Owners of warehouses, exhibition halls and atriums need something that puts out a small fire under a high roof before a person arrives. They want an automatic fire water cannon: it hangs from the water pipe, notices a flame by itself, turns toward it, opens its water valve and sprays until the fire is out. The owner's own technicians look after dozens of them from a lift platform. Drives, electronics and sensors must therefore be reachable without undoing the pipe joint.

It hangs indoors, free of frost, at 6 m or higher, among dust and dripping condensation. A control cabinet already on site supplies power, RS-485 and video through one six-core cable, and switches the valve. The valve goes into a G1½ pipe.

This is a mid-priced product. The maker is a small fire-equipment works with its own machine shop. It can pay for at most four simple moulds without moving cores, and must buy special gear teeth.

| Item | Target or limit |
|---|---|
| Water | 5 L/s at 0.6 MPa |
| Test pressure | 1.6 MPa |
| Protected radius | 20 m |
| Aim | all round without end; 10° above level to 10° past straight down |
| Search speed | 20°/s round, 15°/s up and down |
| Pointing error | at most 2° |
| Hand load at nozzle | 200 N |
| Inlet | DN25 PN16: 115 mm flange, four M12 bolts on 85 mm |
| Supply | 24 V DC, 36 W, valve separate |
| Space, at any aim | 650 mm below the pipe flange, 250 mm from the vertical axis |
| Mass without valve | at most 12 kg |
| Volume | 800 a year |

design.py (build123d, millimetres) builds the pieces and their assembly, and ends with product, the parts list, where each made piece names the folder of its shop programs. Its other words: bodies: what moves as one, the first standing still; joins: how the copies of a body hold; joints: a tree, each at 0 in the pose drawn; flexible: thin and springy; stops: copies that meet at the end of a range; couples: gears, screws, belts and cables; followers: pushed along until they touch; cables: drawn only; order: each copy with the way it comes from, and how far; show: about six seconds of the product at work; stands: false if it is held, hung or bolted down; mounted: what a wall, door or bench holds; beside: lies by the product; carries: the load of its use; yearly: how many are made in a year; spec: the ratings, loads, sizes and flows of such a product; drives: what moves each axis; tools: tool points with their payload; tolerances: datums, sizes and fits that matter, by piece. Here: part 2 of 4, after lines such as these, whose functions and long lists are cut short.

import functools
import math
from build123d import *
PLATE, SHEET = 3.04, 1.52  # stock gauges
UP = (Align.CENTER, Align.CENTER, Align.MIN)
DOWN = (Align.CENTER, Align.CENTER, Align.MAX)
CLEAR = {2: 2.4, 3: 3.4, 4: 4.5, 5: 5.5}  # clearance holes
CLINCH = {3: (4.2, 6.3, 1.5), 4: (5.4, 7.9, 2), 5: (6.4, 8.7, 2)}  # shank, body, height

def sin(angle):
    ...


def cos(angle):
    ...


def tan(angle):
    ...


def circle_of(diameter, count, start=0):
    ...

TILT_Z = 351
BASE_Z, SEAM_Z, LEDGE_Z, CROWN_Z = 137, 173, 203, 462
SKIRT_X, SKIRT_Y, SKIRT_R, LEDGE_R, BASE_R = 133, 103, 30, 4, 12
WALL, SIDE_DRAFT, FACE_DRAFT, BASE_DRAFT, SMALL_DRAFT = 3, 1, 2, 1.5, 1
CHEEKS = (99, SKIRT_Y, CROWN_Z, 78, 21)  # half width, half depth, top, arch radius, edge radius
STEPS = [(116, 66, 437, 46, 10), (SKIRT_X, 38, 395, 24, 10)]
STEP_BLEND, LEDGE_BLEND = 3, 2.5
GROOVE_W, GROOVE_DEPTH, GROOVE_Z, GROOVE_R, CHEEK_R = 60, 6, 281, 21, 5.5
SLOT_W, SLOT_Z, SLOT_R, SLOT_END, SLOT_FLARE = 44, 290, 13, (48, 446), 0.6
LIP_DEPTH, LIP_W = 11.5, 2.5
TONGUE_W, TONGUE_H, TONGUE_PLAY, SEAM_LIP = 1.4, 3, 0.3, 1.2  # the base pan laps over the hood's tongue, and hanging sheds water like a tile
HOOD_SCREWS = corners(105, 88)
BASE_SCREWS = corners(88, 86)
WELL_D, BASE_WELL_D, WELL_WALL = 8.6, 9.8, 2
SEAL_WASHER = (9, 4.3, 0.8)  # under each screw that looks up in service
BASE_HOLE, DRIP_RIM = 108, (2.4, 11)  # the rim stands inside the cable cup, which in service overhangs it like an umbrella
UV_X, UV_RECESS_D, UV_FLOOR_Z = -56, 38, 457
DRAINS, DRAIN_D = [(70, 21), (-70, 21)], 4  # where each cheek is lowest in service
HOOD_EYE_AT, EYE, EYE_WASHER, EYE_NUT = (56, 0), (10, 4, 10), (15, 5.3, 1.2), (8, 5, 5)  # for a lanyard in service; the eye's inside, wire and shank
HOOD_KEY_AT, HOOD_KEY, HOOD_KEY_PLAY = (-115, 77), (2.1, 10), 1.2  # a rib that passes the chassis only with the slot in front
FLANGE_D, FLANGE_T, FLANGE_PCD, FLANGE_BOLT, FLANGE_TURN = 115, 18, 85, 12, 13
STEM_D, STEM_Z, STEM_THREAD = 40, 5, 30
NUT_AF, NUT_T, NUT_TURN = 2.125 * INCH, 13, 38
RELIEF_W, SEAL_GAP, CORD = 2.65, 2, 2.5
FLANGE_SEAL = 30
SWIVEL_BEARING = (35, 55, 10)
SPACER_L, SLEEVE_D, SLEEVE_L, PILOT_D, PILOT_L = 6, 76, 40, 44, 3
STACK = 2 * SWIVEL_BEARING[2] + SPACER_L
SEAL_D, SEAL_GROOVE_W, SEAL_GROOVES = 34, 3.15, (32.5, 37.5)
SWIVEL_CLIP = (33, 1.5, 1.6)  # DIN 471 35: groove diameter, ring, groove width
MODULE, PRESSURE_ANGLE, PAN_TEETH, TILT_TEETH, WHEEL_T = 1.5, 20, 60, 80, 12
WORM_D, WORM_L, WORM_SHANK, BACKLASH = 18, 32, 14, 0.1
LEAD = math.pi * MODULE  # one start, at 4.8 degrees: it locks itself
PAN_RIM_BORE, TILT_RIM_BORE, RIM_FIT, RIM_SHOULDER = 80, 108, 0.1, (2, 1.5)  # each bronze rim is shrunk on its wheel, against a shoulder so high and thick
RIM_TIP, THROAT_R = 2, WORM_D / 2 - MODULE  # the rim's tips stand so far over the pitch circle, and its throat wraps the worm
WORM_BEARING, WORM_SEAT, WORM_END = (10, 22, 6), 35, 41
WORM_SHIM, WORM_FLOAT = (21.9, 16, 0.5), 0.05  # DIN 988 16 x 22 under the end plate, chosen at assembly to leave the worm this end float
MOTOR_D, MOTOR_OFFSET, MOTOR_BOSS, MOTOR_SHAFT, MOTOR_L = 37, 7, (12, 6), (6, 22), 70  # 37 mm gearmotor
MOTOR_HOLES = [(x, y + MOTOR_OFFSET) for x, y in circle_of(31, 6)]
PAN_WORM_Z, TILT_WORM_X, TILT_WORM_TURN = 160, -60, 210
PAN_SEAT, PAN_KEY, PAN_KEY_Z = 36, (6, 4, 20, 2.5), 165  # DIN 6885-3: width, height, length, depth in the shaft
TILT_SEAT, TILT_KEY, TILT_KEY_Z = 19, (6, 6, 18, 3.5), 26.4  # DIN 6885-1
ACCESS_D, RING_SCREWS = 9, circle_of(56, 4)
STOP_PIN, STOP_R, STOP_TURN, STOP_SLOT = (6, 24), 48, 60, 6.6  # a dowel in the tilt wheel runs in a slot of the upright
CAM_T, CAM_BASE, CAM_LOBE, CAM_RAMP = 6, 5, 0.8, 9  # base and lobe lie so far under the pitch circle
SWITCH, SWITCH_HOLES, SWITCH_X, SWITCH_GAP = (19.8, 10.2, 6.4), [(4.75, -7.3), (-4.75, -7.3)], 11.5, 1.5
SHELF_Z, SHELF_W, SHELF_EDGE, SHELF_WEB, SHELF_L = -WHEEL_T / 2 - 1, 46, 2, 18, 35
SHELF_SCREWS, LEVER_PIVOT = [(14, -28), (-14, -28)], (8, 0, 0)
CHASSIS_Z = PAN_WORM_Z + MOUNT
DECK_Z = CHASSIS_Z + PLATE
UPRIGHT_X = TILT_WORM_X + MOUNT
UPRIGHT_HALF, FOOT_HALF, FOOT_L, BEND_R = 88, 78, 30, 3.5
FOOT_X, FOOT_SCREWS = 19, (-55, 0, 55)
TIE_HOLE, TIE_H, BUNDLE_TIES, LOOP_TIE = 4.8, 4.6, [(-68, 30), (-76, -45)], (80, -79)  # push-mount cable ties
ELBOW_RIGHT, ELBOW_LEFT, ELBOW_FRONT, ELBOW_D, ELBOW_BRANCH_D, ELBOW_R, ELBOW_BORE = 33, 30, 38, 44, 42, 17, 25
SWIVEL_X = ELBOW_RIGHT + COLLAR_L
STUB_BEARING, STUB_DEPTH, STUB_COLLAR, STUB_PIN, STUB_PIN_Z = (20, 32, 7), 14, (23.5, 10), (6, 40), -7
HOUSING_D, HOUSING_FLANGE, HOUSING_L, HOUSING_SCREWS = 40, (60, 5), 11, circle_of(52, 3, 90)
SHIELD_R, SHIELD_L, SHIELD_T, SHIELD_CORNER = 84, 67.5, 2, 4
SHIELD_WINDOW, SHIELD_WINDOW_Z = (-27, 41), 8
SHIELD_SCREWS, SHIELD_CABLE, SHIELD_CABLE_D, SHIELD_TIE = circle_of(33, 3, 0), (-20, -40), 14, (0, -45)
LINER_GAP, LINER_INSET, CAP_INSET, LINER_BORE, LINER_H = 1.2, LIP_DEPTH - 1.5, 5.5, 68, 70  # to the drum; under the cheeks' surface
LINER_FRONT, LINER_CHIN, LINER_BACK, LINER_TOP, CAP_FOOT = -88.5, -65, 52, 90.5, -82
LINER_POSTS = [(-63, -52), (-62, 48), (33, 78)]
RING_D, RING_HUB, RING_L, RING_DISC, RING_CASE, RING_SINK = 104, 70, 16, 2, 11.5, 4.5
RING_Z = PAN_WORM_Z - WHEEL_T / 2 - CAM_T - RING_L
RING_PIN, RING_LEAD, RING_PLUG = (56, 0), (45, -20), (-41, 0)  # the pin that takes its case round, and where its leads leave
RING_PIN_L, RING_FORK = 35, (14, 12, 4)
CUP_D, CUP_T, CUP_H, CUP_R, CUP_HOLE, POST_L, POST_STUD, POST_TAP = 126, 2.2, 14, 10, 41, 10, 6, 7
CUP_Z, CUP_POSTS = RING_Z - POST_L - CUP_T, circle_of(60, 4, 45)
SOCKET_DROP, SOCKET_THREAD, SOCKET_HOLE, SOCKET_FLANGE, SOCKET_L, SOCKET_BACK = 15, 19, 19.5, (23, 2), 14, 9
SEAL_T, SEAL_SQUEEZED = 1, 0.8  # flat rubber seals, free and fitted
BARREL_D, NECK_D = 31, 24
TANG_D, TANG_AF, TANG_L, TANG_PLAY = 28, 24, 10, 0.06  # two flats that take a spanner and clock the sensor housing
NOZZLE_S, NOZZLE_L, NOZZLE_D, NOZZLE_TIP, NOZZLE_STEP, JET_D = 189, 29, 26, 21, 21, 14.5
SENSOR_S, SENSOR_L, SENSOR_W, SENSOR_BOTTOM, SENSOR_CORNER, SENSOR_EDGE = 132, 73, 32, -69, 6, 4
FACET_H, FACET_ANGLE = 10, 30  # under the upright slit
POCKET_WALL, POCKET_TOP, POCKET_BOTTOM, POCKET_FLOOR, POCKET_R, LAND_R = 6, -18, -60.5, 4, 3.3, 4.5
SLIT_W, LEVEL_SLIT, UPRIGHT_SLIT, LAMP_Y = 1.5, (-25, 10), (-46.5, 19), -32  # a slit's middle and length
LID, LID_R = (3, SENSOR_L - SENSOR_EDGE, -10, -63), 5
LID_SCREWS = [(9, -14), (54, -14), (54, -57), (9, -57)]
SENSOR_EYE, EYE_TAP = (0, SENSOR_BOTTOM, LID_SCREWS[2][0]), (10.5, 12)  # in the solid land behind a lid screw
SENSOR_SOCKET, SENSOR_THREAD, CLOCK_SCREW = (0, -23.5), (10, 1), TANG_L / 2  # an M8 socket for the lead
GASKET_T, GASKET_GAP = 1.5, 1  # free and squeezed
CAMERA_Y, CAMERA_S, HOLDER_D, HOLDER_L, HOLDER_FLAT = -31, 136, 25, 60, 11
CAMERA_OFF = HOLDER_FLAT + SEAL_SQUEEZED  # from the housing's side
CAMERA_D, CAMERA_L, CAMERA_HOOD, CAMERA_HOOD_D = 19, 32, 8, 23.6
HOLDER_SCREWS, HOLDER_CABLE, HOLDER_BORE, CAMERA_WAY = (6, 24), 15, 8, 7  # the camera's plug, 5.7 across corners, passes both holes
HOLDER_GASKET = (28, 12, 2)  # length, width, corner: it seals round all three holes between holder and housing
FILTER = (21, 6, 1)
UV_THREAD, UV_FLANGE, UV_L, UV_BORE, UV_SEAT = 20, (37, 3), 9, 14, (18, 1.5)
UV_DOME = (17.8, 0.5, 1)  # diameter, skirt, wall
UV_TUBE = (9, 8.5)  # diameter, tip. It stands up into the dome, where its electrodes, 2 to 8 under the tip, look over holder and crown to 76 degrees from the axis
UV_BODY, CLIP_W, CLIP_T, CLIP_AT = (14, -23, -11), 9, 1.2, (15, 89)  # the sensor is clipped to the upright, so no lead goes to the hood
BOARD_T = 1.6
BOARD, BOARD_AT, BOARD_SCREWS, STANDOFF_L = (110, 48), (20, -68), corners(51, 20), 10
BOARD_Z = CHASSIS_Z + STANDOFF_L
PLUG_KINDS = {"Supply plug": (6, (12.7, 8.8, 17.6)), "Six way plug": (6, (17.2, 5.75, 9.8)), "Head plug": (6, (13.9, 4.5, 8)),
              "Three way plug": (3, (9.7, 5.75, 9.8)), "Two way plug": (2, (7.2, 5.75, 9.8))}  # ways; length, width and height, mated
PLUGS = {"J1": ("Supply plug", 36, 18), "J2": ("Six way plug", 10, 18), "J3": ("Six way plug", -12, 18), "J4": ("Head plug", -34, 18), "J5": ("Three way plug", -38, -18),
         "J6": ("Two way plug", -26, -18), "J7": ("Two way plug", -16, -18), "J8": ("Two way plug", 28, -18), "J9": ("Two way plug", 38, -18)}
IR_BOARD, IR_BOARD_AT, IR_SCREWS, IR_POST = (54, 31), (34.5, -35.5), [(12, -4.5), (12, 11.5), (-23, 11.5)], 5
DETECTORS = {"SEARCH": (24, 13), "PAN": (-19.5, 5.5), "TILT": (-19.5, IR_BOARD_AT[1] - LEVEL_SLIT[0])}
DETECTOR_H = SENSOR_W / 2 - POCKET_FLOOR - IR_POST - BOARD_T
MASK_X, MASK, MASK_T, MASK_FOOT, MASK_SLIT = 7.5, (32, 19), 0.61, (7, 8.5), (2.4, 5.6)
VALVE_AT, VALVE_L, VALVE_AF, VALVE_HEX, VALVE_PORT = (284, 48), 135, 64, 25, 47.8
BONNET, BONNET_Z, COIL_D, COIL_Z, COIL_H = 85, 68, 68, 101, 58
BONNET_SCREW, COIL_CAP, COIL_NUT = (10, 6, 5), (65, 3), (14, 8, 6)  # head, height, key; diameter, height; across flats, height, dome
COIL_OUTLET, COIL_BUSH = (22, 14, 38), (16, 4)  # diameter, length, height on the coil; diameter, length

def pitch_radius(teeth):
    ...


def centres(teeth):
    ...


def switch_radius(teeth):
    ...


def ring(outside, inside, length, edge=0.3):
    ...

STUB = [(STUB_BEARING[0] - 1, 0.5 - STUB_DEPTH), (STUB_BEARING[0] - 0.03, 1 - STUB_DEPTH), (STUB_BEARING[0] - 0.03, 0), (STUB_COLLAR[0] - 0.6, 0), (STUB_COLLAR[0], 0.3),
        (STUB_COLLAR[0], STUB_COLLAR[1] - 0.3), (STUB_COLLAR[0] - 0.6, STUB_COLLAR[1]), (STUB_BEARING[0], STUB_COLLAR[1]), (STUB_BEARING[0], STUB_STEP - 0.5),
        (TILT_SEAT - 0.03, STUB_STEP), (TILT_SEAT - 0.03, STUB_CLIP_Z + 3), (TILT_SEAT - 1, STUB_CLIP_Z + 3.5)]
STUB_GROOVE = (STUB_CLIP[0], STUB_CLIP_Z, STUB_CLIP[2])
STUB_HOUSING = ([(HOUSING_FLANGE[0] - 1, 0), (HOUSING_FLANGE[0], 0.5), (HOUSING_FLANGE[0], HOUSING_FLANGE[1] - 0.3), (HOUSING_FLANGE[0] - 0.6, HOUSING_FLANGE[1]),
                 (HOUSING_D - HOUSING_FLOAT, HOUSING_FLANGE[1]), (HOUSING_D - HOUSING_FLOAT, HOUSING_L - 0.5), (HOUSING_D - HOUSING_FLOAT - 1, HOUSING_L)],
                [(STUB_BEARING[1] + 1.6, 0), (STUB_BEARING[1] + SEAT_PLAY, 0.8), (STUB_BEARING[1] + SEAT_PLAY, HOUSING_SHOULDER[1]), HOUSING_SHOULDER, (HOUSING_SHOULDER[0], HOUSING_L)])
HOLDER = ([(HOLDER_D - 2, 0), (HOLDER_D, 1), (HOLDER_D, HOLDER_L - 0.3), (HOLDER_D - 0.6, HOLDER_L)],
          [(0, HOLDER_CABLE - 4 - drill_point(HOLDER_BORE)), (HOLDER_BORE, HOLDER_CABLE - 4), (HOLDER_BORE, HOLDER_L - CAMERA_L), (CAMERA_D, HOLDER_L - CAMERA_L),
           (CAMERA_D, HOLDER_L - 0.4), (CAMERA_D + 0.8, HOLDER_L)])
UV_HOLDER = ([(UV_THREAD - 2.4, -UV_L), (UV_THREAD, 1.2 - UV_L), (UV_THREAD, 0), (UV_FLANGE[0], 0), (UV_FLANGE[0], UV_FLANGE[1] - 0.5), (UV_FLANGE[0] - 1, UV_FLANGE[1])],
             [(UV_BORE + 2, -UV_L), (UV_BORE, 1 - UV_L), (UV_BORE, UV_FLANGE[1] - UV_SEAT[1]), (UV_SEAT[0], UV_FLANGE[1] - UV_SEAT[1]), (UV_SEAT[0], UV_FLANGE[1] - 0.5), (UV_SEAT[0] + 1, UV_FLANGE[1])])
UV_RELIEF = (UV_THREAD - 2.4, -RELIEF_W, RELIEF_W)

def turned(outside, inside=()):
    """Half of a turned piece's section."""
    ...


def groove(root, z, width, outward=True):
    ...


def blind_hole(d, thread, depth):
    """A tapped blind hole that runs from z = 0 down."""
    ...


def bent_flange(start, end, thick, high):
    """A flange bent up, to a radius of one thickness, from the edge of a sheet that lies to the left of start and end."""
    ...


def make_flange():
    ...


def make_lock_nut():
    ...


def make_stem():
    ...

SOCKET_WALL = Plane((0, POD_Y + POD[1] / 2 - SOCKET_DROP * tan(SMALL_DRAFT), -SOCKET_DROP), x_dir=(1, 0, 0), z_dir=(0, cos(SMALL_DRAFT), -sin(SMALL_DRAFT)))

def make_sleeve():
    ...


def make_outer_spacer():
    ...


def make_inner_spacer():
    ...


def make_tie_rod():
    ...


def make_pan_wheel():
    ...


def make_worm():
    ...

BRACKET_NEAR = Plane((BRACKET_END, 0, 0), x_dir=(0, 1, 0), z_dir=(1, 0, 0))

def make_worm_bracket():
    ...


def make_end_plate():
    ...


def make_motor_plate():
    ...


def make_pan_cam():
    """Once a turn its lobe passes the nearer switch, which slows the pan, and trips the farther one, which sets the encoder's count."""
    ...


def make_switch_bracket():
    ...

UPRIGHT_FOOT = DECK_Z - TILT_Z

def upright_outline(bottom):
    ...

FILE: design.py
def make_upright():
    knee = UPRIGHT_FOOT + PLATE + BEND_R
    with BuildPart() as upright:
        extrude(upright_outline(knee), PLATE)
        with BuildSketch(Plane.YZ):
            with BuildLine():
                Polyline((UPRIGHT_FOOT, -BEND_R), (UPRIGHT_FOOT, -FOOT_L), (UPRIGHT_FOOT + PLATE, -FOOT_L), (UPRIGHT_FOOT + PLATE, -BEND_R))
                RadiusArc((UPRIGHT_FOOT + PLATE, -BEND_R), (knee, 0), BEND_R)
                Line((knee, 0), (knee, PLATE))
                RadiusArc((UPRIGHT_FOOT, -BEND_R), (knee, PLATE), BEND_R + PLATE)
            make_face()
        extrude(amount=FOOT_HALF, both=True)
        with Locations(*[Plane((x, UPRIGHT_FOOT, -FOOT_X), z_dir=(0, 1, 0)) for x in FOOT_SCREWS]):
            Hole(CLEAR[5] / 2, PLATE + 1)
    return upright.part


STUB_PIN_TURN = TILT_WORM_TURN - 180  # from the keyway to the cross pin


def make_stub_shaft():
    width, _, length, depth = TILT_KEY
    with BuildPart() as stub:
        revolve(turned(STUB), Axis.Z)
        revolve(groove(*STUB_GROOVE), Axis.Z, mode=Mode.SUBTRACT)
        with BuildSketch(Plane.YZ.offset(TILT_SEAT / 2 - depth)):
            with Locations((0, TILT_KEY_Z)):
                SlotOverall(length, width, rotation=90)
        extrude(amount=depth + 1, mode=Mode.SUBTRACT)
        with Locations(Plane((0, 0, STUB_PIN_Z), z_dir=(cos(STUB_PIN_TURN), sin(STUB_PIN_TURN), 0))):
            Hole(STUB_PIN[0] / 2)
    return stub.part


def make_stub_housing():
    with BuildPart() as housing:
        revolve(turned(*STUB_HOUSING), Axis.Z)
        with Locations(*HOUSING_SCREWS):
            Hole(2)
    return housing.part


# Covers

def arch(half_y, top, corner, inset=0):
    """The side view of a cheek or a step."""
    top -= inset
    foot, crown = half_y - inset, half_y - inset - (top - SEAM_Z) * tan(FACE_DRAFT)
    with BuildSketch(Plane.YZ) as side:
        Polygon((-foot, SEAM_Z), (foot, SEAM_Z), (crown, top), (-crown, top), align=None)
        if corner:
            fillet(side.vertices().group_by(Axis.Y)[-1], corner - inset)
    return side.sketch


def cheek_outline(inset):
    """The cheeks' side view about the tilt axis."""
    return Plane((0, 0, TILT_Z), x_dir=(0, 1, 0), z_dir=(1, 0, 0)).to_local_coords(arch(*CHEEKS[1:4], inset))


def drafted_block(half_x, half_y, top, corner, inset):
    foot, crown = half_x - inset, half_x - inset - (top - SEAM_Z) * tan(SIDE_DRAFT)
    with BuildPart() as block:
        extrude(arch(half_y, top, corner, inset), half_x + 1, both=True)
        with BuildSketch(Plane.XZ):
            Polygon((-foot, SEAM_Z), (foot, SEAM_Z), (crown, top), (-crown, top), align=None)
        extrude(amount=half_y + 1, both=True, mode=Mode.INTERSECT)
    return block.part


@functools.cache
def tier(half_x, half_y, top, corner, edge, inset):
    with BuildPart() as body:
        add(drafted_block(half_x, half_y, top, corner, inset))
        fillet([e for e in body.edges() if abs(e.center().X) > 1 and e.center().Z > SEAM_Z + 1], edge - inset)
    return body.part


def skirt(inset):
    with BuildPart() as body:
        add(drafted_block(SKIRT_X, SKIRT_Y, LEDGE_Z, 0, inset))
        fillet([e for e in body.edges() if SEAM_Z + 1 < e.center().Z < LEDGE_Z - inset - 1], SKIRT_R - inset)
        fillet(body.edges().group_by(Axis.Z)[-1], LEDGE_R - inset)
    return body.part


def notch(width, bottom, corner, end):
    """An opening with a round foot that runs up the front, over the crown and back to y = end."""
    top = CROWN_Z + 10
    flare = (top - bottom) * tan(SLOT_FLARE)
    with BuildPart() as opening:
        with BuildSketch(Plane.XZ.offset(SKIRT_Y + 5)) as front:
            Polygon((-width / 2, bottom), (width / 2, bottom), (width / 2 + flare, top), (-width / 2 - flare, top), align=None)
            fillet(front.vertices().group_by(Axis.Y)[0], corner)
        extrude(amount=-2 * SKIRT_Y - 10)
        split(bisect_by=Plane((0, end, SLOT_END[1]), z_dir=(0, -cos(SMALL_DRAFT), sin(SMALL_DRAFT))))
    return opening.part


def layer(opening, depth):
    """What of an opening lies less than depth under the cheeks' surface."""
    with BuildPart() as part:
        add(opening)
        extrude(arch(*CHEEKS[1:4], depth), GROOVE_W, both=True, mode=Mode.SUBTRACT)
    return part.part


def ledge_blend(tiers):
    """The cove round the foot of cheeks and steps; it runs out at the edge of the ledge."""
    with BuildPart() as cove:
        add(tiers)
        with Locations((0, 0, LEDGE_Z)):
            Box(3 * SKIRT_X, 3 * SKIRT_Y, 10, align=DOWN)
        fillet([e for e in cove.edges(Select.NEW) if e.center().Z > LEDGE_Z - 1], LEDGE_BLEND)
        with BuildSketch(Plane.XY.offset(LEDGE_Z - 0.5)):
            RectangleRounded(2 * (SKIRT_X - LEDGE_R - 0.5), 2 * (SKIRT_Y - LEDGE_R - 1), SKIRT_R - LEDGE_R)
        extrude(amount=LEDGE_BLEND + 1, taper=45, mode=Mode.INTERSECT)
    return cove.part


@functools.cache
def hood_body(inset):
    """The hood as a solid: its skin, or with an inset the room inside."""
    cheeks = tier(*CHEEKS, inset)
    with BuildPart() as body:
        add(cheeks)
        add(layer(notch(GROOVE_W + 2 * inset, GROOVE_Z - inset, GROOVE_R + inset, 2 * SKIRT_Y), GROOVE_DEPTH + inset), mode=Mode.SUBTRACT)
        near = [e for e in body.edges() if abs(e.center().X) < GROOVE_W and e.center().Z > GROOVE_Z - 5]
        fillet([e for e in near if all(cheeks.shell().distance_to(e @ t) < 0.01 for t in (0.1, 0.5, 0.9))], CHEEK_R - inset)
        for step in STEPS:
            add(tier(*step, inset))
            if not inset:
                fillet([e for e in body.edges(Select.NEW) if e.center().Z > SEAM_Z + 1], STEP_BLEND)
        tiers = body.part
        add(skirt(inset))
        if not inset:
            add(ledge_blend(tiers))
    return body.part


def well(floor, depth):
    """A screw well that widens upward from its floor at z = 0, the screw's hole under it, and the boss round both, which flares into the wall."""
    flare = 2 * depth * tan(SMALL_DRAFT)
    with BuildPart() as hole:
        revolve(turned([(CLEAR[4], -WALL - 1), (CLEAR[4], 0), (floor, 0), (floor + flare, depth)]), Axis.Z)
    with BuildPart() as boss:
        d, wall = floor + 2 * WELL_WALL, depth - 0.5 - WALL
        revolve(turned([(d, -WALL), (d + flare, wall - 1.2), (d + flare + 2.6, wall + 0.1), (d + flare + 2.6, wall + 1.5)]), Axis.Z)
    return hole.part, boss.part


def seam_plug(inset, top, depth, taper):
    """The outline at the seam, so far inside the skin, drawn down from top."""
    with BuildPart() as plug:
        with BuildSketch(Plane.XY.offset(top)):
            RectangleRounded(2 * (SKIRT_X - inset), 2 * (SKIRT_Y - inset), SKIRT_R - inset)
        extrude(amount=-depth, taper=taper)
    return plug.part


@functools.cache
def hood_halves():
    """The solid with all that is seen from outside, and the room with all that stands in it."""
    hole, boss = well(WELL_D, LEDGE_Z - DECK_Z - WALL + 0.5)
    wells = [(x, y, DECK_Z + WALL) for x, y in HOOD_SCREWS]
    depth = CROWN_Z + 1 - UV_FLOOR_Z
    with BuildPart() as openings:
        add(notch(SLOT_W, SLOT_Z, SLOT_R, SLOT_END[0]))
        with Locations(*wells):
            add(hole)
        with Locations((UV_X, 0, UV_FLOOR_Z)):
            Cone(UV_RECESS_D / 2, UV_RECESS_D / 2 + depth * tan(3), depth, align=UP)
            Cylinder(UV_THREAD / 2 + 0.25, WALL + 1, align=DOWN)
        with Locations(*[(x, y, CROWN_Z + 1) for x, y in DRAINS]):
            Cone(DRAIN_D / 2, DRAIN_D / 2 + 0.1, WALL + 2, align=DOWN)
        with Locations((*HOOD_EYE_AT, CROWN_Z + 1)):
            Cone(CLEAR[5] / 2, CLEAR[5] / 2 + 0.1, WALL + 2, align=DOWN)
    tongue = SEAM_LIP + TONGUE_PLAY
    with BuildPart() as key:
        with BuildSketch(Plane.XY.offset(LEDGE_Z - WALL + 0.5)):
            with Locations(HOOD_KEY_AT):
                RectangleRounded(*HOOD_KEY, 0.8)
        extrude(amount=SEAM_Z - TONGUE_H + WALL - LEDGE_Z, taper=0.6)
    with BuildPart() as outside:
        add(hood_body(0))
        add(seam_plug(tongue, SEAM_Z, TONGUE_H, SMALL_DRAFT))
        add(openings.part, mode=Mode.SUBTRACT)
    with BuildPart() as room:
        add(hood_body(WALL))
        add(seam_plug(tongue + TONGUE_W, SEAM_Z + 1, TONGUE_H + 2, -SMALL_DRAFT))
        add(key.part, mode=Mode.SUBTRACT)
        add(layer(notch(SLOT_W + 2 * LIP_W, SLOT_Z - LIP_W, SLOT_R + LIP_W, SLOT_END[0] + LIP_W), LIP_DEPTH), mode=Mode.SUBTRACT)
        with Locations(*wells):
            add(boss, mode=Mode.SUBTRACT)
        with Locations((UV_X, 0, UV_FLOOR_Z - WALL)):
            Cone(UV_RECESS_D / 2 + 2, UV_RECESS_D / 2 + 2.6, depth + WALL, align=UP, mode=Mode.SUBTRACT)
    return outside.part, room.part, openings.part


def make_hood():
    outside, room, _ = hood_halves()
    with BuildPart() as hood:
        add(outside)
        add(room, mode=Mode.SUBTRACT)
    return hood.part


BASE_TOP = SEAM_Z - TONGUE_PLAY


def base_body(inset, top):
    grow = (top - SEAM_Z) * tan(BASE_DRAFT) - inset
    with BuildPart() as body:
        with BuildSketch(Plane.XY.offset(top)):
            RectangleRounded(2 * (SKIRT_X + grow), 2 * (SKIRT_Y + grow), SKIRT_R + grow)
        extrude(amount=BASE_Z + inset - top, taper=BASE_DRAFT)
        fillet(body.edges().group_by(Axis.Z)[0], BASE_R - inset)
    return body.part


@functools.cache
def base_halves():
    """The base pan's solid with its drip rim, the room inside with its rebate, the bosses that stand in it, and its holes."""
    hole, boss = well(BASE_WELL_D, CHASSIS_Z - WALL - BASE_Z + 0.5)
    wells = [Location((x, y, CHASSIS_Z - WALL), (180, 0, 0)) for x, y in BASE_SCREWS]
    thick, high = DRIP_RIM
    with BuildPart() as outside:
        add(base_body(0, BASE_TOP))
        with Locations((0, 0, BASE_Z)):
            Cone(BASE_HOLE / 2 + thick - high * tan(SMALL_DRAFT), BASE_HOLE / 2 + thick, high, align=DOWN)
    with BuildPart() as room:
        add(base_body(WALL, BASE_TOP + 1))
        add(seam_plug(SEAM_LIP, BASE_TOP + 1, TONGUE_H + 1, SMALL_DRAFT))
    with BuildPart() as bosses:
        with Locations(*wells):
            add(boss)
    with BuildPart() as holes:
        with Locations(*wells):
            add(hole)
        with Locations((0, 0, BASE_Z - high - 1)):
            Cone(BASE_HOLE / 2 + (high + WALL + 2) * tan(SMALL_DRAFT), BASE_HOLE / 2, high + WALL + 2, align=UP)
    return outside.part, room.part, bosses.part, holes.part


def make_base_pan():
    outside, room, bosses, holes = base_halves()
    with BuildPart() as pan:
        add(outside)
        add(room, mode=Mode.SUBTRACT)
        add(bosses)
        add(holes, mode=Mode.SUBTRACT)
    return pan.part


def shield_body(inset, top=SHIELD_L):
    radius = SHIELD_R - inset - (SHIELD_L - inset) * tan(SMALL_DRAFT)
    with BuildPart() as body:
        with Locations((0, 0, inset)):
            Cone(radius, radius + (top - inset) * tan(SMALL_DRAFT), top - inset, align=UP)
        fillet(body.edges().sort_by(Axis.Z)[0], SHIELD_CORNER - inset)
    return body.part


def shield_openings():
    """The barrel's window, which opens toward the rim, and the holes in the web."""
    low, high = SHIELD_WINDOW
    flare = SHIELD_L * tan(SMALL_DRAFT)
    with BuildPart() as window:
        with BuildSketch(Plane.YZ.offset(-SHIELD_R - 2)) as outline:
            Polygon((low, SHIELD_WINDOW_Z), (high, SHIELD_WINDOW_Z), (high + flare, SHIELD_L + 1), (low - flare, SHIELD_L + 1), align=None)
            fillet(outline.vertices().group_by(Axis.Y)[0], 6)
        extrude(amount=20)
    with BuildPart() as holes:
        for places, d in (([(0, 0)], STUB_COLLAR[0] + 0.4), ([(-x, y) for x, y in SHIELD_SCREWS], CLEAR[3]), ([SHIELD_CABLE], SHIELD_CABLE_D), ([SHIELD_TIE], TIE_HOLE)):
            with Locations(*places):
                Cylinder(d / 2, 2 * SHIELD_T + 2)
    return window.part, holes.part


def make_shield():
    with BuildPart() as shield:
        add(shield_body(0))
        add(shield_body(SHIELD_T, SHIELD_L + 1), mode=Mode.SUBTRACT)
        add(shield_openings(), mode=Mode.SUBTRACT)
    return shield.part


CHIN_FOLD, BACK_FOLD = LINER_CHIN + SHEET, LINER_BACK - SHEET
LINER_FOLDS = [((LINER_FRONT, CHIN_FOLD), (-math.sqrt((SHIELD_R + LINER_GAP) ** 2 - LINER_CHIN ** 2), CHIN_FOLD)),
               ((BACK_FOLD, math.sqrt((SHIELD_R + LINER_GAP) ** 2 - LINER_BACK ** 2)), (BACK_FOLD, LINER_TOP))]


def liner_outline():
    (front, chin), (back, top) = LINER_FOLDS
    with BuildSketch() as outline:
        add(cheek_outline(LINER_INSET))
        Polygon(front, chin, (chin[0], 0), (0, back[1]), back, top, (top[0] - 20, top[1] + 20), (front[0], top[1] + 20), align=None, mode=Mode.INTERSECT)
        Circle(LINER_BORE, mode=Mode.SUBTRACT)
        with Locations(*LINER_POSTS):
            Circle(CLINCH[3][0] / 2, mode=Mode.SUBTRACT)
    return outline.sketch


def make_slot_liner():
    """The left wall of the box round the shield; its two flanges reach across the drum at the ends of the slot."""
    with BuildPart() as liner:
        extrude(liner_outline(), SHEET)
        for fold in LINER_FOLDS:
            add(bent_flange(*fold, SHEET, LINER_H))
    return liner.part


# Sensors. The housing has the jet on z, from its rear face; its sides are sketched as (along the jet, height).

SENSOR_RIGHT = Plane((SENSOR_W / 2, 0, 0), x_dir=(0, 0, 1), z_dir=(-1, 0, 0))
SENSOR_LEFT = SENSOR_RIGHT.offset(SENSOR_W)
LID_TAP = (6, 7.5)
IR_POSTS = [(IR_BOARD_AT[0] + x, IR_BOARD_AT[1] - y) for x, y in IR_SCREWS]
CAMERA_HOLES = [(CAMERA_S - SENSOR_S + z, CAMERA_Y) for z in (*HOLDER_SCREWS, HOLDER_CABLE)]
NOZZLE_SEAT = (NOZZLE_D + 0.4, SENSOR_S + SENSOR_L - NOZZLE_S)
LAMP_SEAT = (7.5, 1.5)


def sensor_section():
    with BuildSketch() as section:
        Rectangle(SENSOR_W, -SENSOR_BOTTOM, align=(Align.CENTER, Align.MAX))
        fillet(section.vertices().group_by(Axis.Y)[0], SENSOR_CORNER)
        Circle(SENSOR_W / 2)
    return section.sketch


def sensor_pocket():
    with BuildSketch() as pocket:
        with Locations((POCKET_WALL, POCKET_TOP)):
            Rectangle(SENSOR_L - 2 * POCKET_WALL, POCKET_TOP - POCKET_BOTTOM, align=(Align.MIN, Align.MAX))
        (front, low), (rear, _) = LID_SCREWS[2:]
        with Locations((front, low - 5)):
            SlotCenterToCenter(10, 2 * LAND_R, rotation=90, mode=Mode.SUBTRACT)
        with Locations((rear + LAND_R, low + LAND_R)):
            RectangleRounded(20, 20, LAND_R - 1, align=(Align.MAX, Align.MAX), mode=Mode.SUBTRACT)
        sharp = [v for v in pocket.vertices() if abs(v.Y - POCKET_TOP) < 0.1 or abs(v.Y - POCKET_BOTTOM) < 0.1 or abs(v.X - POCKET_WALL) < 0.1]
        fillet(sharp, POCKET_R)
    return pocket.sketch


def tang_seat():
    with BuildSketch() as seat:
        Circle(TANG_D / 2 + 0.4)
        Rectangle(TANG_AF + TANG_PLAY, 2 * TANG_D, mode=Mode.INTERSECT)
        fillet(seat.vertices(), POCKET_R)
    return seat.sketch


def make_sensor_housing():
    with BuildPart() as housing:
        extrude(sensor_section(), SENSOR_L)
        fillet(housing.edges().group_by(Axis.Z)[-1], SENSOR_EDGE)
        split(bisect_by=Plane((0, SENSOR_BOTTOM + FACET_H, SENSOR_L), z_dir=(0, sin(FACET_ANGLE), -cos(FACET_ANGLE))))
        with BuildSketch(SENSOR_RIGHT):
            add(sensor_pocket())
        extrude(amount=SENSOR_W - POCKET_FLOOR, mode=Mode.SUBTRACT)
        with Locations((0, 0, SENSOR_L)):
            CounterBoreHole(NECK_D / 2, NOZZLE_SEAT[0] / 2, NOZZLE_SEAT[1])
            with Locations((0, LAMP_Y)):
                CounterBoreHole(2.55, LAMP_SEAT[0] / 2, LAMP_SEAT[1], POCKET_WALL + 1)
        extrude(tang_seat(), TANG_L + 0.3, mode=Mode.SUBTRACT)
        chamfer(housing.faces().sort_by(Axis.Z)[0].inner_wires()[0].edges(), 0.3)
        with BuildSketch(Plane.XY.offset(SENSOR_L)):
            for (y, length), turn in ((LEVEL_SLIT, 0), (UPRIGHT_SLIT, 90)):
                with Locations((0, y)):
                    SlotOverall(length, SLIT_W, rotation=turn)
        extrude(amount=-POCKET_WALL - 0.5, mode=Mode.SUBTRACT)
        with Locations(SENSOR_SOCKET):
            Hole(SENSOR_THREAD[0] / 2, POCKET_WALL + POCKET_R)
        with Locations(Plane(SENSOR_EYE, x_dir=(1, 0, 0), z_dir=(0, -1, 0))):
            add(blind_hole(5, *EYE_TAP), mode=Mode.SUBTRACT)
        with Locations(SENSOR_RIGHT), Locations(*LID_SCREWS), Locations(Rot(180, 0, 0)):
            add(blind_hole(3, *LID_TAP), mode=Mode.SUBTRACT)
        with Locations(SENSOR_LEFT):
            for places, d in ((CAMERA_HOLES[:2], CLEAR[3]), (CAMERA_HOLES[2:], CAMERA_WAY), (IR_POSTS, 3), ([(CLOCK_SCREW, 0)], 4)):
                with Locations(*places):
                    Hole(d / 2, POCKET_FLOOR + 1)
    return housing.part


def lid_outline():
    back, front, top, bottom = LID
    with BuildSketch() as outline:
        with Locations((back, bottom)):
            RectangleRounded(front - back, top - bottom, LID_R, align=(Align.MIN, Align.MIN))
        with Locations(*LID_SCREWS):
            Circle(CLEAR[3] / 2, mode=Mode.SUBTRACT)
    return outline.sketch


def make_sensor_lid():
    with BuildPart() as lid:
        extrude(lid_outline(), SHEET)
    return lid.part


def make_lid_gasket():
    with BuildPart() as gasket:
        extrude(lid_outline(), GASKET_T)
        extrude(sensor_pocket(), GASKET_T, mode=Mode.SUBTRACT)
    return gasket.part


MASK_FEET = [(y, x - MASK_X) for x, y in IR_SCREWS[:2]]  # across, and ahead of the mask
MASK_FOLDS = [((x - MASK_FOOT[0] / 2, 2 * MASK_T), (x + MASK_FOOT[0] / 2, 2 * MASK_T)) for x, _ in MASK_FEET]


def mask_outline():
    with BuildSketch() as outline:
        with Locations((0, 2 * MASK_T)):
            RectangleRounded(MASK[0], MASK[1] - 2 * MASK_T, 0.6, align=(Align.CENTER, Align.MIN))
        for axis, turn in (("TILT", 0), ("PAN", 90)):
            with Locations((DETECTORS[axis][1], DETECTOR_H)):
                RectangleRounded(*MASK_SLIT, 0.4, rotation=turn, mode=Mode.SUBTRACT)
    return outline.sketch


def make_slit_mask():
    with BuildPart() as mask:
        extrude(mask_outline(), MASK_T)
        for fold in MASK_FOLDS:
            add(bent_flange(*fold, MASK_T, MASK_FOOT[1]))
        with Locations(*[Plane((x, 0, z), z_dir=(0, 1, 0)) for x, z in MASK_FEET]):
            Hole(CLEAR[3] / 2, 2 * MASK_T)
    return mask.part


HOLDER_TAP = (8.5, 10)


def make_camera_holder():
    with BuildPart() as holder:
        revolve(turned(*HOLDER), Axis.Z)
        split(bisect_by=Plane.YZ.offset(HOLDER_FLAT), keep=Keep.BOTTOM)
        with Locations(Plane.YZ.offset(HOLDER_FLAT)):
            with Locations(*[(0, z) for z in HOLDER_SCREWS]):
                add(blind_hole(3, *HOLDER_TAP), mode=Mode.SUBTRACT)
            with Locations((0, HOLDER_CABLE)):
                Hole(CAMERA_WAY / 2, HOLDER_FLAT)
    return holder.part


def make_holder_gasket():
    with BuildPart() as gasket:
        with BuildSketch():
            RectangleRounded(*HOLDER_GASKET)
            Circle(CAMERA_WAY / 2, mode=Mode.SUBTRACT)
            with Locations(*[(z - HOLDER_CABLE, 0) for z in HOLDER_SCREWS]):
                Circle(CLEAR[3] / 2, mode=Mode.SUBTRACT)
        extrude(amount=SEAL_T)
    return gasket.part


def make_uv_holder():
    with BuildPart() as holder:
        revolve(turned(*UV_HOLDER), Axis.Z)
        revolve(groove(*UV_RELIEF), Axis.Z, mode=Mode.SUBTRACT)
    return holder.part


def bare_board(size, screws):
    with BuildPart() as board:
        with BuildSketch():
            RectangleRounded(*size, 2)
            with Locations(*screws):
                Circle(1.6, mode=Mode.SUBTRACT)
        extrude(amount=BOARD_T)
    return board.part


def make_controller_board():
    return bare_board(BOARD, BOARD_SCREWS)


def make_infrared_board():
    return bare_board(IR_BOARD, IR_SCREWS)


# Bought parts

KEY_AF = {2: 1.5, 3: 2.5, 4: 3, 5: 4}


def screw(d, length, head, key):
    with BuildPart() as part:
        revolve(turned([(0.76 * d, -length), (d, 0.12 * d - length), *head]), Axis.Z)
        with BuildSketch(Plane.XY.offset(head[-1][1])):
            RegularPolygon(key / 2, 6, major_radius=False)
        extrude(amount=-0.45 * d, mode=Mode.SUBTRACT)
    return part.part


@functools.cache
def make_cap_screw(d, length):
    head = {2: 3.8, 3: 5.5, 4: 7, 5: 8.5}[d]
    return screw(d, length, [(d, 0), (head, 0), (head, 0.9 * d), (0.9 * head, d)], KEY_AF[d])


@functools.cache
def make_button_screw(d, length):
    head, high = 1.9 * d, 0.55 * d
    return screw(d, length, [(d, 0), (head, 0), (head, 0.15 * high), (0.9 * head, 0.45 * high), (0.5 * head, high)], KEY_AF[d] - 0.5)


def make_countersunk_screw():
    return screw(3, 6, [(3, -1.86), (6.7, 0)], 2)


def make_set_screw(length):
    return screw(4, length, [(4, 0)], 2)


def make_ring(outside, inside, length):
    with BuildPart() as part:
        Cylinder(outside / 2, length, align=UP)
        Hole(inside / 2)
    return part.part


def make_clinch_nut(d):
    shank, body, high = CLINCH[d]
    with BuildPart() as nut:
        revolve(turned([(shank, -0.9), (shank, 0), (body, 0), (body, high)], [(d, -0.9), (d, high)]), Axis.Z)
    return nut.part


def race(bore, outside, width, gap):
    land = bore + 0.32 * (outside - bore) + gap
    return [(land, 0.3), (land, 0.3 * width - gap / 2), (land + 1.2, 0.3 * width + 0.6 - gap / 2), (land + 1.2, 0.7 * width - 0.6 + gap / 2), (land, 0.7 * width + gap / 2), (land, width - 0.3)]


def make_inner_ring(bore, outside, width):
    edges, inside = ring(bore + 0.32 * (outside - bore), bore, width)
    with BuildPart() as inner:
        revolve(turned([edges[0], *race(bore, outside, width, 0), edges[-1]], inside), Axis.Z)
    return inner.part


def make_outer_ring(bore, outside, width):
    land = outside - 0.3 * (outside - bore)
    with BuildPart() as outer:
        revolve(turned(ring(outside, bore, width)[0], [(land, 0), (land, 0.3), *race(bore, outside, width, 0.2), (land, width - 0.3), (land, width)]), Axis.Z)
    return outer.part


def make_o_ring(bore, cord):
    with BuildPart() as seal:
        Torus((bore + cord) / 2, cord / 2)
    return seal.part


def make_circlip(root, thick, beam):
    with BuildPart() as clip:
        with BuildSketch():
            with Locations((-beam / 4, 0)):
                Circle(root / 2 + 0.75 * beam)
            with Locations((root / 2 + 0.7 * beam, 0)), GridLocations(0, 1.8 * beam, 1, 2):
                Circle(0.7 * beam)
                Circle(0.3 * beam, mode=Mode.SUBTRACT)
            Circle(root / 2, mode=Mode.SUBTRACT)
            Rectangle(root, 0.6 * beam, align=(Align.MIN, Align.CENTER), mode=Mode.SUBTRACT)
        extrude(amount=thick)
    return clip.part


def make_key(width, height, length, _):
    with BuildPart() as key:
        with BuildSketch():
            SlotOverall(length, width)
        extrude(amount=height)
    return key.part

def make_cross_pin():
    d, length = STUB_PIN
    with BuildPart() as pin:
        revolve(turned(ring(d, 0, length, 0.6)[0], [(0.6 * d, 0), (0.6 * d, length)]), Axis.Z)
        Box(d, 0.6, length, align=(Align.MIN, Align.CENTER, Align.MIN), mode=Mode.SUBTRACT)
    return pin.part


def make_post(af, length, d, stud, depth):
    """A hexagon standoff, tapped at its top, with a stud under it."""
    with BuildPart() as post:
        with BuildSketch():
            RegularPolygon(af / 2, 6, major_radius=False)
        extrude(amount=length)
        Cylinder(d / 2, stud, align=DOWN)
        with Locations((0, 0, length)):
            Hole(d / 2, depth)
    return post.part


def make_hex_nut(af, d, thick):
    with BuildPart() as nut:
        with BuildSketch():
            RegularPolygon(af / 2, 6, major_radius=False)
            Circle(d / 2, mode=Mode.SUBTRACT)
        extrude(amount=thick)
    return nut.part


def make_grommet(hole, bore, wall):
    """A grommet, open or pierced for its leads."""
    with BuildPart() as grommet:
        revolve(turned([(hole + 3, -1.5), (hole + 3, 0), (hole, 0), (hole, wall), (hole + 3, wall), (hole + 3, wall + 1.5)],
                       [(bore, -1.5), (bore, -0.7), (hole - 2.5, -0.7), (hole - 2.5, wall + 1.5)]), Axis.Z)
    return grommet.part


def make_cable_tie(bore, panel):
    """A push-mount tie, drawn tight round a cable that runs along x; its split arrowhead catches behind the panel."""
    with BuildPart() as tie:
        revolve(turned([(3.6, -panel - 3), (TIE_HOLE + 0.9, -panel - 0.4), (TIE_HOLE + 0.9, -panel), (TIE_HOLE - 0.1, -panel), (TIE_HOLE - 0.1, 0), (8, 0), (8, 1)]), Axis.Z)
        Box(8, 2.4, panel + 3, align=DOWN, mode=Mode.SUBTRACT)
        Box(3.5, 4, TIE_H, align=UP)
        with Locations(Plane.YZ), Locations((0, TIE_H)):
            Cylinder(bore / 2 + 1, 3.5)
            Cylinder(bore / 2, 9, mode=Mode.SUBTRACT)
    return tie.part


def flank_angle(teeth, z, side, radius):
    """How far from its tooth's middle a flank lies at height z and this radius: it is the envelope of the worm's flank as that rolls past."""
    near, far = WORM_D / 4, 0.75 * WORM_D  # from the worm's axis
    for _ in range(30):
        out = (near + far) / 2
        reach = math.hypot(out, z)
        along = MODULE / 2 * math.atan(z / out) + side * (LEAD / 4 + (reach - WORM_D / 2) * tan(PRESSURE_ANGLE))
        slope = side * tan(PRESSURE_ANGLE) * out / reach - MODULE / 2 * z / reach ** 2
        touch = (WORM_D / 2 - out) / slope
        near, far = (out, far) if math.hypot(centres(teeth) - out, touch) > radius else (near, out)
    return math.atan2(touch, centres(teeth) - out) - (touch - along) / pitch_radius(teeth)


def teeth_section(teeth, z):
    """A rim's section at height z, each flank as an arc."""
    root, tip = centres(teeth) - math.sqrt((WORM_D / 2 + 1.25 * MODULE) ** 2 - z ** 2), pitch_radius(teeth) + RIM_TIP + 0.1
    rise, fall = [[(r, flank_angle(teeth, z, side, r)) for r in (root, (root + tip) / 2, tip)] for side in (-1, 1)]

    def points(k, flank):
        return [(r * math.cos(2 * math.pi * k / teeth + at), r * math.sin(2 * math.pi * k / teeth + at), z) for r, at in flank]

    edges = []
    for k in range(teeth):
        up, down = points(k, rise), points(k, fall[::-1])
        edges += [Edge.make_three_point_arc(*up), Edge.make_line(up[-1], down[0]), Edge.make_three_point_arc(*down), Edge.make_line(down[-1], points(k + 1, rise)[0])]
    return Face(Wire(edges))


def make_worm_rim(teeth, bore):
    """The toothed ring of a worm wheel, from the gear cutter: throated, and hobbed to its worm's size, so that the flanks touch along lines."""
    section = ring(2 * (pitch_radius(teeth) + RIM_TIP), bore, WHEEL_T, 0.5)
    with BuildPart() as blank:
        revolve(turned(*[[(d, z - WHEEL_T / 2) for d, z in side] for side in section]), Axis.Z)
        Torus(centres(teeth), THROAT_R, mode=Mode.SUBTRACT)
    with BuildPart() as rim:
        loft([teeth_section(teeth, k * (WHEEL_T + 0.2) / 4) for k in range(-2, 3)], clean=False)
        add(blank.part, rotation=(0, 0, 180 / teeth), mode=Mode.INTERSECT, clean=False)
    return rim.part


def make_stop_pin():
    d, length = STOP_PIN
    with BuildPart() as pin:
        revolve(turned(ring(d, 0, length, 0.6)[0]), Axis.Z)
    return pin.part


def make_ring_pin():
    """A hexagon screw, threaded to its head."""
    with BuildPart() as pin:
        with BuildSketch():
            RegularPolygon(3.5, 6, major_radius=False)
        extrude(amount=2.8)
        revolve(turned([(3.1, -RING_PIN_L), (4, 0.5 - RING_PIN_L), (4, 0)]), Axis.Z)
    return pin.part


def make_slip_ring_hub():
    """The fixed part: a hub with the disc that carries the tracks, a collar over the case's bearing, and a keyed header under it."""
    with BuildPart() as hub:
        revolve(turned([(RING_D - 4, 0), (RING_D - 4, RING_DISC), (RING_HUB, RING_DISC), (RING_HUB, RING_CASE + 0.1), (RING_HUB + 3, RING_CASE + 0.1), (RING_HUB + 3, RING_L)],
                       [(CUP_HOLE + 1, 0), (CUP_HOLE + 1, RING_L)]), Axis.Z)
        with Locations(RING_PLUG):
            Box(17, 12, 6, align=DOWN)
        with Locations(*RING_SCREWS), Locations(Rot(180, 0, 0)):
            CounterBoreHole(CLEAR[4] / 2, 4, RING_SINK)
        with Locations(*CUP_POSTS):
            Hole(2, POST_STUD + 2)
    return hub.part


def make_slip_ring_case():
    """The turning part: the brushes' housing, with a fork for the pin that takes it round."""
    with BuildPart() as case:
        revolve(turned([(RING_D, RING_DISC + 0.1), (RING_D, RING_CASE)], [(RING_HUB + 0.1, RING_DISC + 0.1), (RING_HUB + 0.1, RING_CASE)]), Axis.Z)
        with BuildSketch(Plane.XY.offset(RING_CASE - 1)):
            with Locations(RING_PIN):
                with Locations((-3, 0)):
                    Rectangle(*RING_FORK[:2])
                with Locations((2, 0)):
                    SlotOverall(10, 4.1, mode=Mode.SUBTRACT)
        extrude(amount=RING_FORK[2])
    return case.part


def make_v_ring():
    """V-40A as fitted, stretched on the stem, its lip at z = 0."""
    with BuildPart() as seal:
        revolve(turned([(STEM_D + 7, -7), (STEM_D + 10, -3.5), (STEM_D + 3, -3.5), (STEM_D + 10, -0.9), (STEM_D + 9, 0.2)], [(STEM_D - 1, -7), (STEM_D - 1, -3)]), Axis.Z)
    return seal.part


def make_uv_clip():
    """A P-clip about z, its ear on a plate at +x."""
    with BuildPart() as clip:
        with BuildSketch():
            Circle(UV_BODY[0] / 2 + CLIP_T)
            with Locations((UPRIGHT_X - UV_X, 0)):
                Rectangle(2 * CLIP_T, CLIP_AT[0] + 5, align=(Align.MAX, Align.MIN))
            Circle(UV_BODY[0] / 2 - 0.02, mode=Mode.SUBTRACT)
        extrude(amount=CLIP_W / 2, both=True)
        with Locations(Plane((UPRIGHT_X - UV_X, CLIP_AT[0], 0), z_dir=(1, 0, 0))):
            Hole(CLEAR[3] / 2, 3 * CLIP_T)
    return clip.part


def make_eye_screw():
    """An eye for a lanyard's hook, on a collar with a threaded shank under it."""
    inside, wire, shank = EYE
    with BuildPart() as eye:
        revolve(turned([(4, -shank), (5, 0.5 - shank), (5, 0), (10, 0), (10, 2)]), Axis.Z)
        with Locations(Plane((0, 0, inside / 2 + wire + 0.5), x_dir=(1, 0, 0), z_dir=(0, 1, 0))):
            Torus((inside + wire) / 2, wire / 2)
    return eye.part


def make_cable_bush():
    """It is slit along its side, and goes over the camera's lead after the plug has passed."""
    with BuildPart() as bush:
        revolve(turned([(CAMERA_WAY - 0.1, -10), (CAMERA_WAY - 0.1, 0), (9, 0), (9, 0.8)], [(4.5, -10), (4.5, 0.8)]), Axis.Z)
        Box(5, 0.3, 22, align=(Align.MIN, Align.CENTER, Align.CENTER), mode=Mode.SUBTRACT)
    return bush.part


def make_sensor_socket():
    with BuildPart() as socket:
        revolve(turned([(8, -10), (8, 0), (SENSOR_THREAD[0], 0), (SENSOR_THREAD[0], POCKET_WALL), (6, POCKET_WALL), (6, POCKET_WALL + 1)]), Axis.Z)
        with BuildSketch():
            RegularPolygon(6, 6, major_radius=False)
        extrude(amount=-3)
    return socket.part


def make_lead_plug():
    with BuildPart() as plug:
        revolve(turned([(5.5, -31), (6.5, -22), (9, -20), (9, -12), (9.6, -12), (9.6, -4)], [(0, -10), (8, -10), (8, -4)]), Axis.Z)
    return plug.part


def make_gearmotor():
    """Gearbox, motor can and encoder cap behind the face at z = 0; the output shaft lies on z."""
    with BuildPart() as case:
        with Locations((0, MOTOR_OFFSET)):
            Cylinder(MOTOR_D / 2, 24, align=UP)
            Cylinder(16.5, 56, align=UP)
            with Locations((0, 0, 56)):
                Cylinder(17.4, MOTOR_L - 56, align=UP)
        fillet(case.edges().sort_by(Axis.Z)[-1], 2)
        Cylinder(MOTOR_BOSS[0] / 2, MOTOR_BOSS[1], align=DOWN)
        Cylinder(MOTOR_SHAFT[0] / 2 + 0.02, 20, mode=Mode.SUBTRACT)
        with Locations(*MOTOR_HOLES):
            Hole(1.5, 5)
    return case.part


def make_gearmotor_shaft():
    d, length = MOTOR_SHAFT
    with BuildPart() as shaft:
        with Locations((0, 0, 10)):
            Cylinder(d / 2 - 0.01, length + 10, align=DOWN)
        with Locations((0, -d / 2, -7)):
            Box(d, 1, length, align=DOWN, mode=Mode.SUBTRACT)
    return shaft.part


def make_limit_switch():
    length, depth, thick = SWITCH
    with BuildPart() as switch:
        Box(length, depth, thick, align=(Align.CENTER, Align.MAX, Align.CENTER))
        with Locations((0, -depth, 0)), GridLocations(8, 0, 3, 1):
            Box(0.5, 3.3, 3, align=(Align.CENTER, Align.MAX, Align.CENTER))
        with Locations(*SWITCH_HOLES):
            Hole(1.18)
    return switch.part


def make_switch_lever():
    with BuildPart() as lever:
        with BuildSketch():
            with BuildLine():
                FilletPolyline(LEVER_PIVOT, (8, 1.2), (-4.5, 2.8), (-7.5, 5.5), (-9.2, 3.8), radius=0.8)
                offset(amount=0.3, side=Side.LEFT)
            make_face()
        extrude(amount=1.8, both=True)
    return lever.part


def make_socket():
    """Its threaded barrel stands on z from the flange, which lies inside the wall; behind the flange are the solder cups."""
    flange, thick = SOCKET_FLANGE
    with BuildPart() as socket:
        revolve(turned([(14, -thick - 2), (14, -thick), (flange, -thick), (flange, 0), (SOCKET_THREAD, 0), (SOCKET_THREAD, SOCKET_L)]), Axis.Z)
        with Locations((0, 0, SOCKET_L)):
            Cylinder(8, 9, align=DOWN, mode=Mode.SUBTRACT)
        with Locations((0, 0, -SOCKET_BACK)), Locations((0, 0), *circle_of(9, 5)):
            Cylinder(1, SOCKET_BACK + SOCKET_L - 3, align=UP)
    return socket.part


def make_plug(length, width, high):
    """A keyed header with its plug pushed in."""
    with BuildPart() as plug:
        Box(length, width, high - 2.5, align=UP)
        Box(length - 1.4, width - 1.4, high, align=UP)
    return plug.part


def make_detector():
    """A TO-46 can that looks along x, its leads bent down to the board."""
    with BuildPart() as detector:
        with BuildSketch(Plane.YZ.offset(2.5)):
            with Locations((0, DETECTOR_H)):
                Circle(2.7)
        extrude(amount=4.5)
        with GridLocations(0, 1.27, 1, 3):
            Box(0.45, 0.45, DETECTOR_H, align=UP)
            with Locations((1.2, 0, DETECTOR_H)):
                Box(2.85, 0.45, 0.45)
    return detector.part


def make_filter():
    with BuildPart() as glass:
        Box(*FILTER, align=DOWN)
    return glass.part


def make_lamp():
    with BuildPart() as lamp:
        revolve(turned([(5.8, 0), (5.8, 1), (5, 1), (5, 6.1)]), Axis.Z)
        with Locations((0, 0, 6.1)):
            Sphere(2.499)
        Box(3, 0.5, 4, align=DOWN)
    return lamp.part


def make_camera():
    with BuildPart() as camera:
        revolve(turned([(CAMERA_D - 0.1, 1 - CAMERA_L), (CAMERA_D - 0.1, 0), (CAMERA_HOOD_D, 0), (CAMERA_HOOD_D, CAMERA_HOOD - 0.8), (CAMERA_HOOD_D - 1.6, CAMERA_HOOD)],
                       [(0, CAMERA_HOOD - 3), (9, CAMERA_HOOD - 3), (18, CAMERA_HOOD)]), Axis.Z)
    return camera.part


def make_lens(d):
    with BuildPart() as lens:
        with Locations((0, 0, -0.15 * d)):
            Sphere(d / 2)
        split(bisect_by=Plane.XY)
    return lens.part


def round_tip(d, foot, tip):
    """A cylinder that ends in half a ball."""
    with BuildPart() as body:
        with BuildSketch(Plane.XZ):
            with BuildLine():
                Polyline((0, tip), (0, foot), (d / 2, foot), (d / 2, tip - d / 2))
                RadiusArc((0, tip), (d / 2, tip - d / 2), d / 2)
            make_face()
        revolve(axis=Axis.Z)
    return body.part


def make_quartz_window():
    d, skirt, wall = UV_DOME
    with BuildPart() as dome:
        add(round_tip(d, 0, skirt + d / 2))
        add(round_tip(d - 2 * wall, 0, skirt + d / 2 - wall), mode=Mode.SUBTRACT)
    return dome.part


def make_uv_sensor():
    d, foot, top = UV_BODY
    with BuildPart() as sensor:
        revolve(turned([(d, foot), (d, top)]), Axis.Z)
        add(round_tip(UV_TUBE[0], top, UV_TUBE[1]))
    return sensor.part


def make_valve_body():
    axis = VALVE_AF / 2
    with BuildPart() as body:
        for side in (1, -1):
            with BuildSketch(Plane.YZ.offset(side * (VALVE_L - VALVE_HEX) / 2)):
                with Locations((0, axis)):
                    RegularPolygon(axis, 6, major_radius=False)
            extrude(amount=VALVE_HEX / 2, both=True)
        with Locations(Plane.YZ), Locations((0, axis)):
            Cylinder(axis - 5, VALVE_L - VALVE_HEX)
        with BuildSketch(Plane.XZ):
            with BuildLine():
                rim = BONNET / 2 - 3
                RadiusArc((20, 22), (rim, BONNET_Z - 8), -42)
                Line((rim, BONNET_Z - 8), (rim, BONNET_Z + 7))
                RadiusArc((rim, BONNET_Z + 7), (18, BONNET_Z + 24), -24)
                Polyline((18, BONNET_Z + 24), (18, COIL_Z), (0, COIL_Z), (0, 22), (20, 22))
            make_face()
        revolve(axis=Axis.Z)
        for z, thick in ((BONNET_Z - 8, 7.2), (BONNET_Z + 0.8, 6)):
            with BuildSketch(Plane.XY.offset(z)):
                RectangleRounded(BONNET, BONNET, 9)
            extrude(amount=thick)
        head, high, key = BONNET_SCREW
        with Locations((0, 0, BONNET_Z + 6.8)), GridLocations(BONNET - 16, BONNET - 16, 2, 2):
            Cylinder(head / 2, high, align=UP)
        with BuildSketch(Plane.XY.offset(BONNET_Z + 6.8 + high)):
            with GridLocations(BONNET - 16, BONNET - 16, 2, 2):
                RegularPolygon(key / 2, 6, major_radius=False)
        extrude(amount=-high / 2, mode=Mode.SUBTRACT)
        for side in (1, -1):
            with Locations(Plane((side * VALVE_L / 2, 0, axis), z_dir=(side, 0, 0))):
                Cylinder(VALVE_PORT / 2, 22, align=DOWN, mode=Mode.SUBTRACT)
    return body.part


COIL_MOUTH = Plane((COIL_D / 2 + COIL_OUTLET[1], 0, COIL_OUTLET[2]), z_dir=(1, 0, 0))


def make_valve_coil():
    with BuildPart() as coil:
        Cylinder(COIL_D / 2, COIL_H, align=UP)
        fillet(coil.edges().sort_by(Axis.Z)[0], 3)
        fillet(coil.edges().sort_by(Axis.Z)[-1], 1.2)
        with Locations(COIL_MOUTH):
            Cylinder(COIL_OUTLET[0] / 2, COIL_D / 2, align=DOWN)
    return coil.part


def make_valve_bush():
    with BuildPart() as bush:
        Cylinder(COIL_BUSH[0] / 2, COIL_BUSH[1], align=UP)
        fillet(bush.edges().sort_by(Axis.Z)[-1], 2)
        Hole(3.5)
    return bush.part


def make_valve_cap():
    """The coil's lid, with the domed nut that holds it."""
    (d, high), (af, thick, dome) = COIL_CAP, COIL_NUT
    with BuildPart() as cap:
        Cylinder(d / 2, high, align=UP)
        fillet(cap.edges().sort_by(Axis.Z)[-1], high - 0.5)
        with BuildSketch(Plane.XY.offset(high)):
            RegularPolygon(af / 2, 6, major_radius=False)
        extrude(amount=thick)
        add(round_tip(af - 3, high, high + thick + dome))
    return cap.part


# Places

def frame(origin, z, x):
    return Location(Plane(origin, x_dir=x, z_dir=z))


FLIP = Rot(180, 0, 0)
PAN_DRIVE = Pos(0, 0, PAN_WORM_Z)
TILT_DRIVE = frame((TILT_WORM_X, 0, TILT_Z), (1, 0, 0), (0, cos(TILT_WORM_TURN), sin(TILT_WORM_TURN)))
DRIVES = [(PAN_DRIVE, PAN_TEETH), (TILT_DRIVE, TILT_TEETH)]
UNITS = [drive * Pos(0, centres(teeth), 0) for drive, teeth in DRIVES]
WORMS = [unit * frame((0, 0, 0), (1, 0, 0), (0, -1, 0)) for unit in UNITS]
MOTORS = [unit * Location(BRACKET_NEAR.offset(PLATE)) for unit in UNITS]
WHEELS = [drive * Rot(0, 0, -90) for drive, _ in DRIVES]
SHELVES = [drive * Pos(0, -switch_radius(teeth), 0) for drive, teeth in DRIVES]
SWITCHES = [shelf * Pos(side * SWITCH_X, 0, SHELF_Z - SWITCH[2] / 2) * Rot(0, 90 - 90 * side, 0) for shelf in SHELVES for side in (1, -1)]
SWIVELS = [Pos(0, 0, DECK_Z), frame((SWIVEL_X, 0, TILT_Z), (1, 0, 0), (0, 1, 0))]
JET = frame((0, 0, TILT_Z), (0, -1, 0), (1, 0, 0))
STUB_AT = frame((-ELBOW_LEFT, 0, TILT_Z), (-1, 0, 0), (0, sin(TILT_WORM_TURN), -cos(TILT_WORM_TURN)))
UPRIGHT_AT = frame((UPRIGHT_X, 0, TILT_Z), (1, 0, 0), (0, 1, 0))
SHIELD_AT = frame((-ELBOW_LEFT - SHIELD_T, 0, TILT_Z), (1, 0, 0), (0, 1, 0))
SENSOR_AT = JET * Pos(0, 0, SENSOR_S)
HOLDER_AT = JET * Pos(-SENSOR_W / 2 - CAMERA_OFF, CAMERA_Y, CAMERA_S)
IR_AT = SENSOR_AT * frame((POCKET_FLOOR + IR_POST - SENSOR_W / 2, IR_BOARD_AT[1], IR_BOARD_AT[0]), (1, 0, 0), (0, 0, 1))
BOARD_PLACE = Pos(*BOARD_AT, BOARD_Z)
UV_AT = Pos(UV_X, 0, UV_FLOOR_Z)
CUP_AT = Pos(0, 0, CUP_Z)
SOCKET_AT = CUP_AT * Location(SOCKET_WALL.offset(-CUP_T - SEAL_SQUEEZED))
VALVE = Pos(*VALVE_AT, 0)
RING_AT = Pos(0, 0, RING_Z)
LINER_AT = UPRIGHT_AT * Pos(0, 0, PLATE + STANDOFF_L - SHEET)
EYES = [Pos(*HOOD_EYE_AT, CROWN_Z), SENSOR_AT * frame(SENSOR_EYE, (0, -1, 0), (1, 0, 0))]

if __name__ == "__main__":
    swivel_inner, swivel_outer = make_inner_ring(*SWIVEL_BEARING), make_outer_ring(*SWIVEL_BEARING)
    worm_inner, worm_outer = make_inner_ring(*WORM_BEARING), make_outer_ring(*WORM_BEARING)
    sleeve, outer_spacer, inner_spacer, swivel_clip = make_sleeve(), make_outer_spacer(), make_inner_spacer(), make_circlip(*SWIVEL_CLIP[:2], 4)
    shaft_seal, face_seal, port_seal = make_o_ring(SEAL_D, CORD), make_o_ring(PILOT_D - 2 * CORD, CORD), make_o_ring(FLANGE_SEAL, CORD)
    worm, bracket, end_plate, motor_plate = make_worm(), make_worm_bracket(), make_end_plate(), make_motor_plate()
    motor, motor_shaft, motor_screw, worm_screw = make_gearmotor(), make_gearmotor_shaft(), make_countersunk_screw(), make_set_screw(5)
    shelf, switch, lever, washer = make_switch_bracket(), make_limit_switch(), make_switch_lever(), make_ring(10, 5.3, 1)
    nut3, nut4, nut5, standoff = make_clinch_nut(3), make_clinch_nut(4), make_clinch_nut(5), make_ring(CLINCH[3][0], 3, STANDOFF_L)
    cup_post, ir_post = make_post(7, POST_L, 4, POST_STUD, POST_TAP), make_post(4.8, IR_POST, 3, POCKET_FLOOR - 0.2, 4.2)
    seal_washer, worm_shim, tie_rod = make_ring(*SEAL_WASHER), make_ring(*WORM_SHIM), make_tie_rod()
    plugs = {kind: make_plug(*size) for kind, (_, size) in PLUG_KINDS.items()}
    detector, glass = make_detector(), make_filter()
    swivel_rows, worm_rows = (0, STACK - SWIVEL_BEARING[2]), (WORM_SEAT, -WORM_END)
    on_board = lambda wanted: [BOARD_PLACE * Pos(x, y, BOARD_T) for kind, x, y in PLUGS.values() if kind == wanted]

    assembly = Compound(children=[
        Rot(0, 0, FLANGE_TURN) * make_flange(),  # Flange-1
        Pos(0, 0, FLANGE_T) * Rot(0, 0, NUT_TURN) * make_lock_nut(),  # Lock nut-1
        Pos(0, 0, 0) * make_stem(),  # Stem-1
        Pos(0, 0, STEM_Z - SEAL_GAP / 2) * port_seal,  # Port seal-1
        frame((0, PAN_KEY[3] - PAN_SEAT / 2, PAN_KEY_Z), (0, -1, 0), (0, 0, 1)) * make_key(*PAN_KEY),  # Pan key-1
        WHEELS[0] * make_pan_wheel(),  # Pan wheel-1
        WHEELS[0] * make_worm_rim(PAN_TEETH, PAN_RIM_BORE),  # Pan rim-1
        WHEELS[0] * Pos(0, 0, -WHEEL_T / 2 - CAM_T) * make_pan_cam(),  # Pan cam-1
        RING_AT * make_slip_ring_hub(),  # Slip ring hub-1
        RING_AT * make_slip_ring_case(),  # Slip ring case-1
        *[RING_AT * Pos(x, y, RING_SINK) * FLIP * make_cap_screw(4, 25) for x, y in RING_SCREWS],  # Ring screw
        *[RING_AT * Pos(x, y) * FLIP * cup_post for x, y in CUP_POSTS],  # Cup post
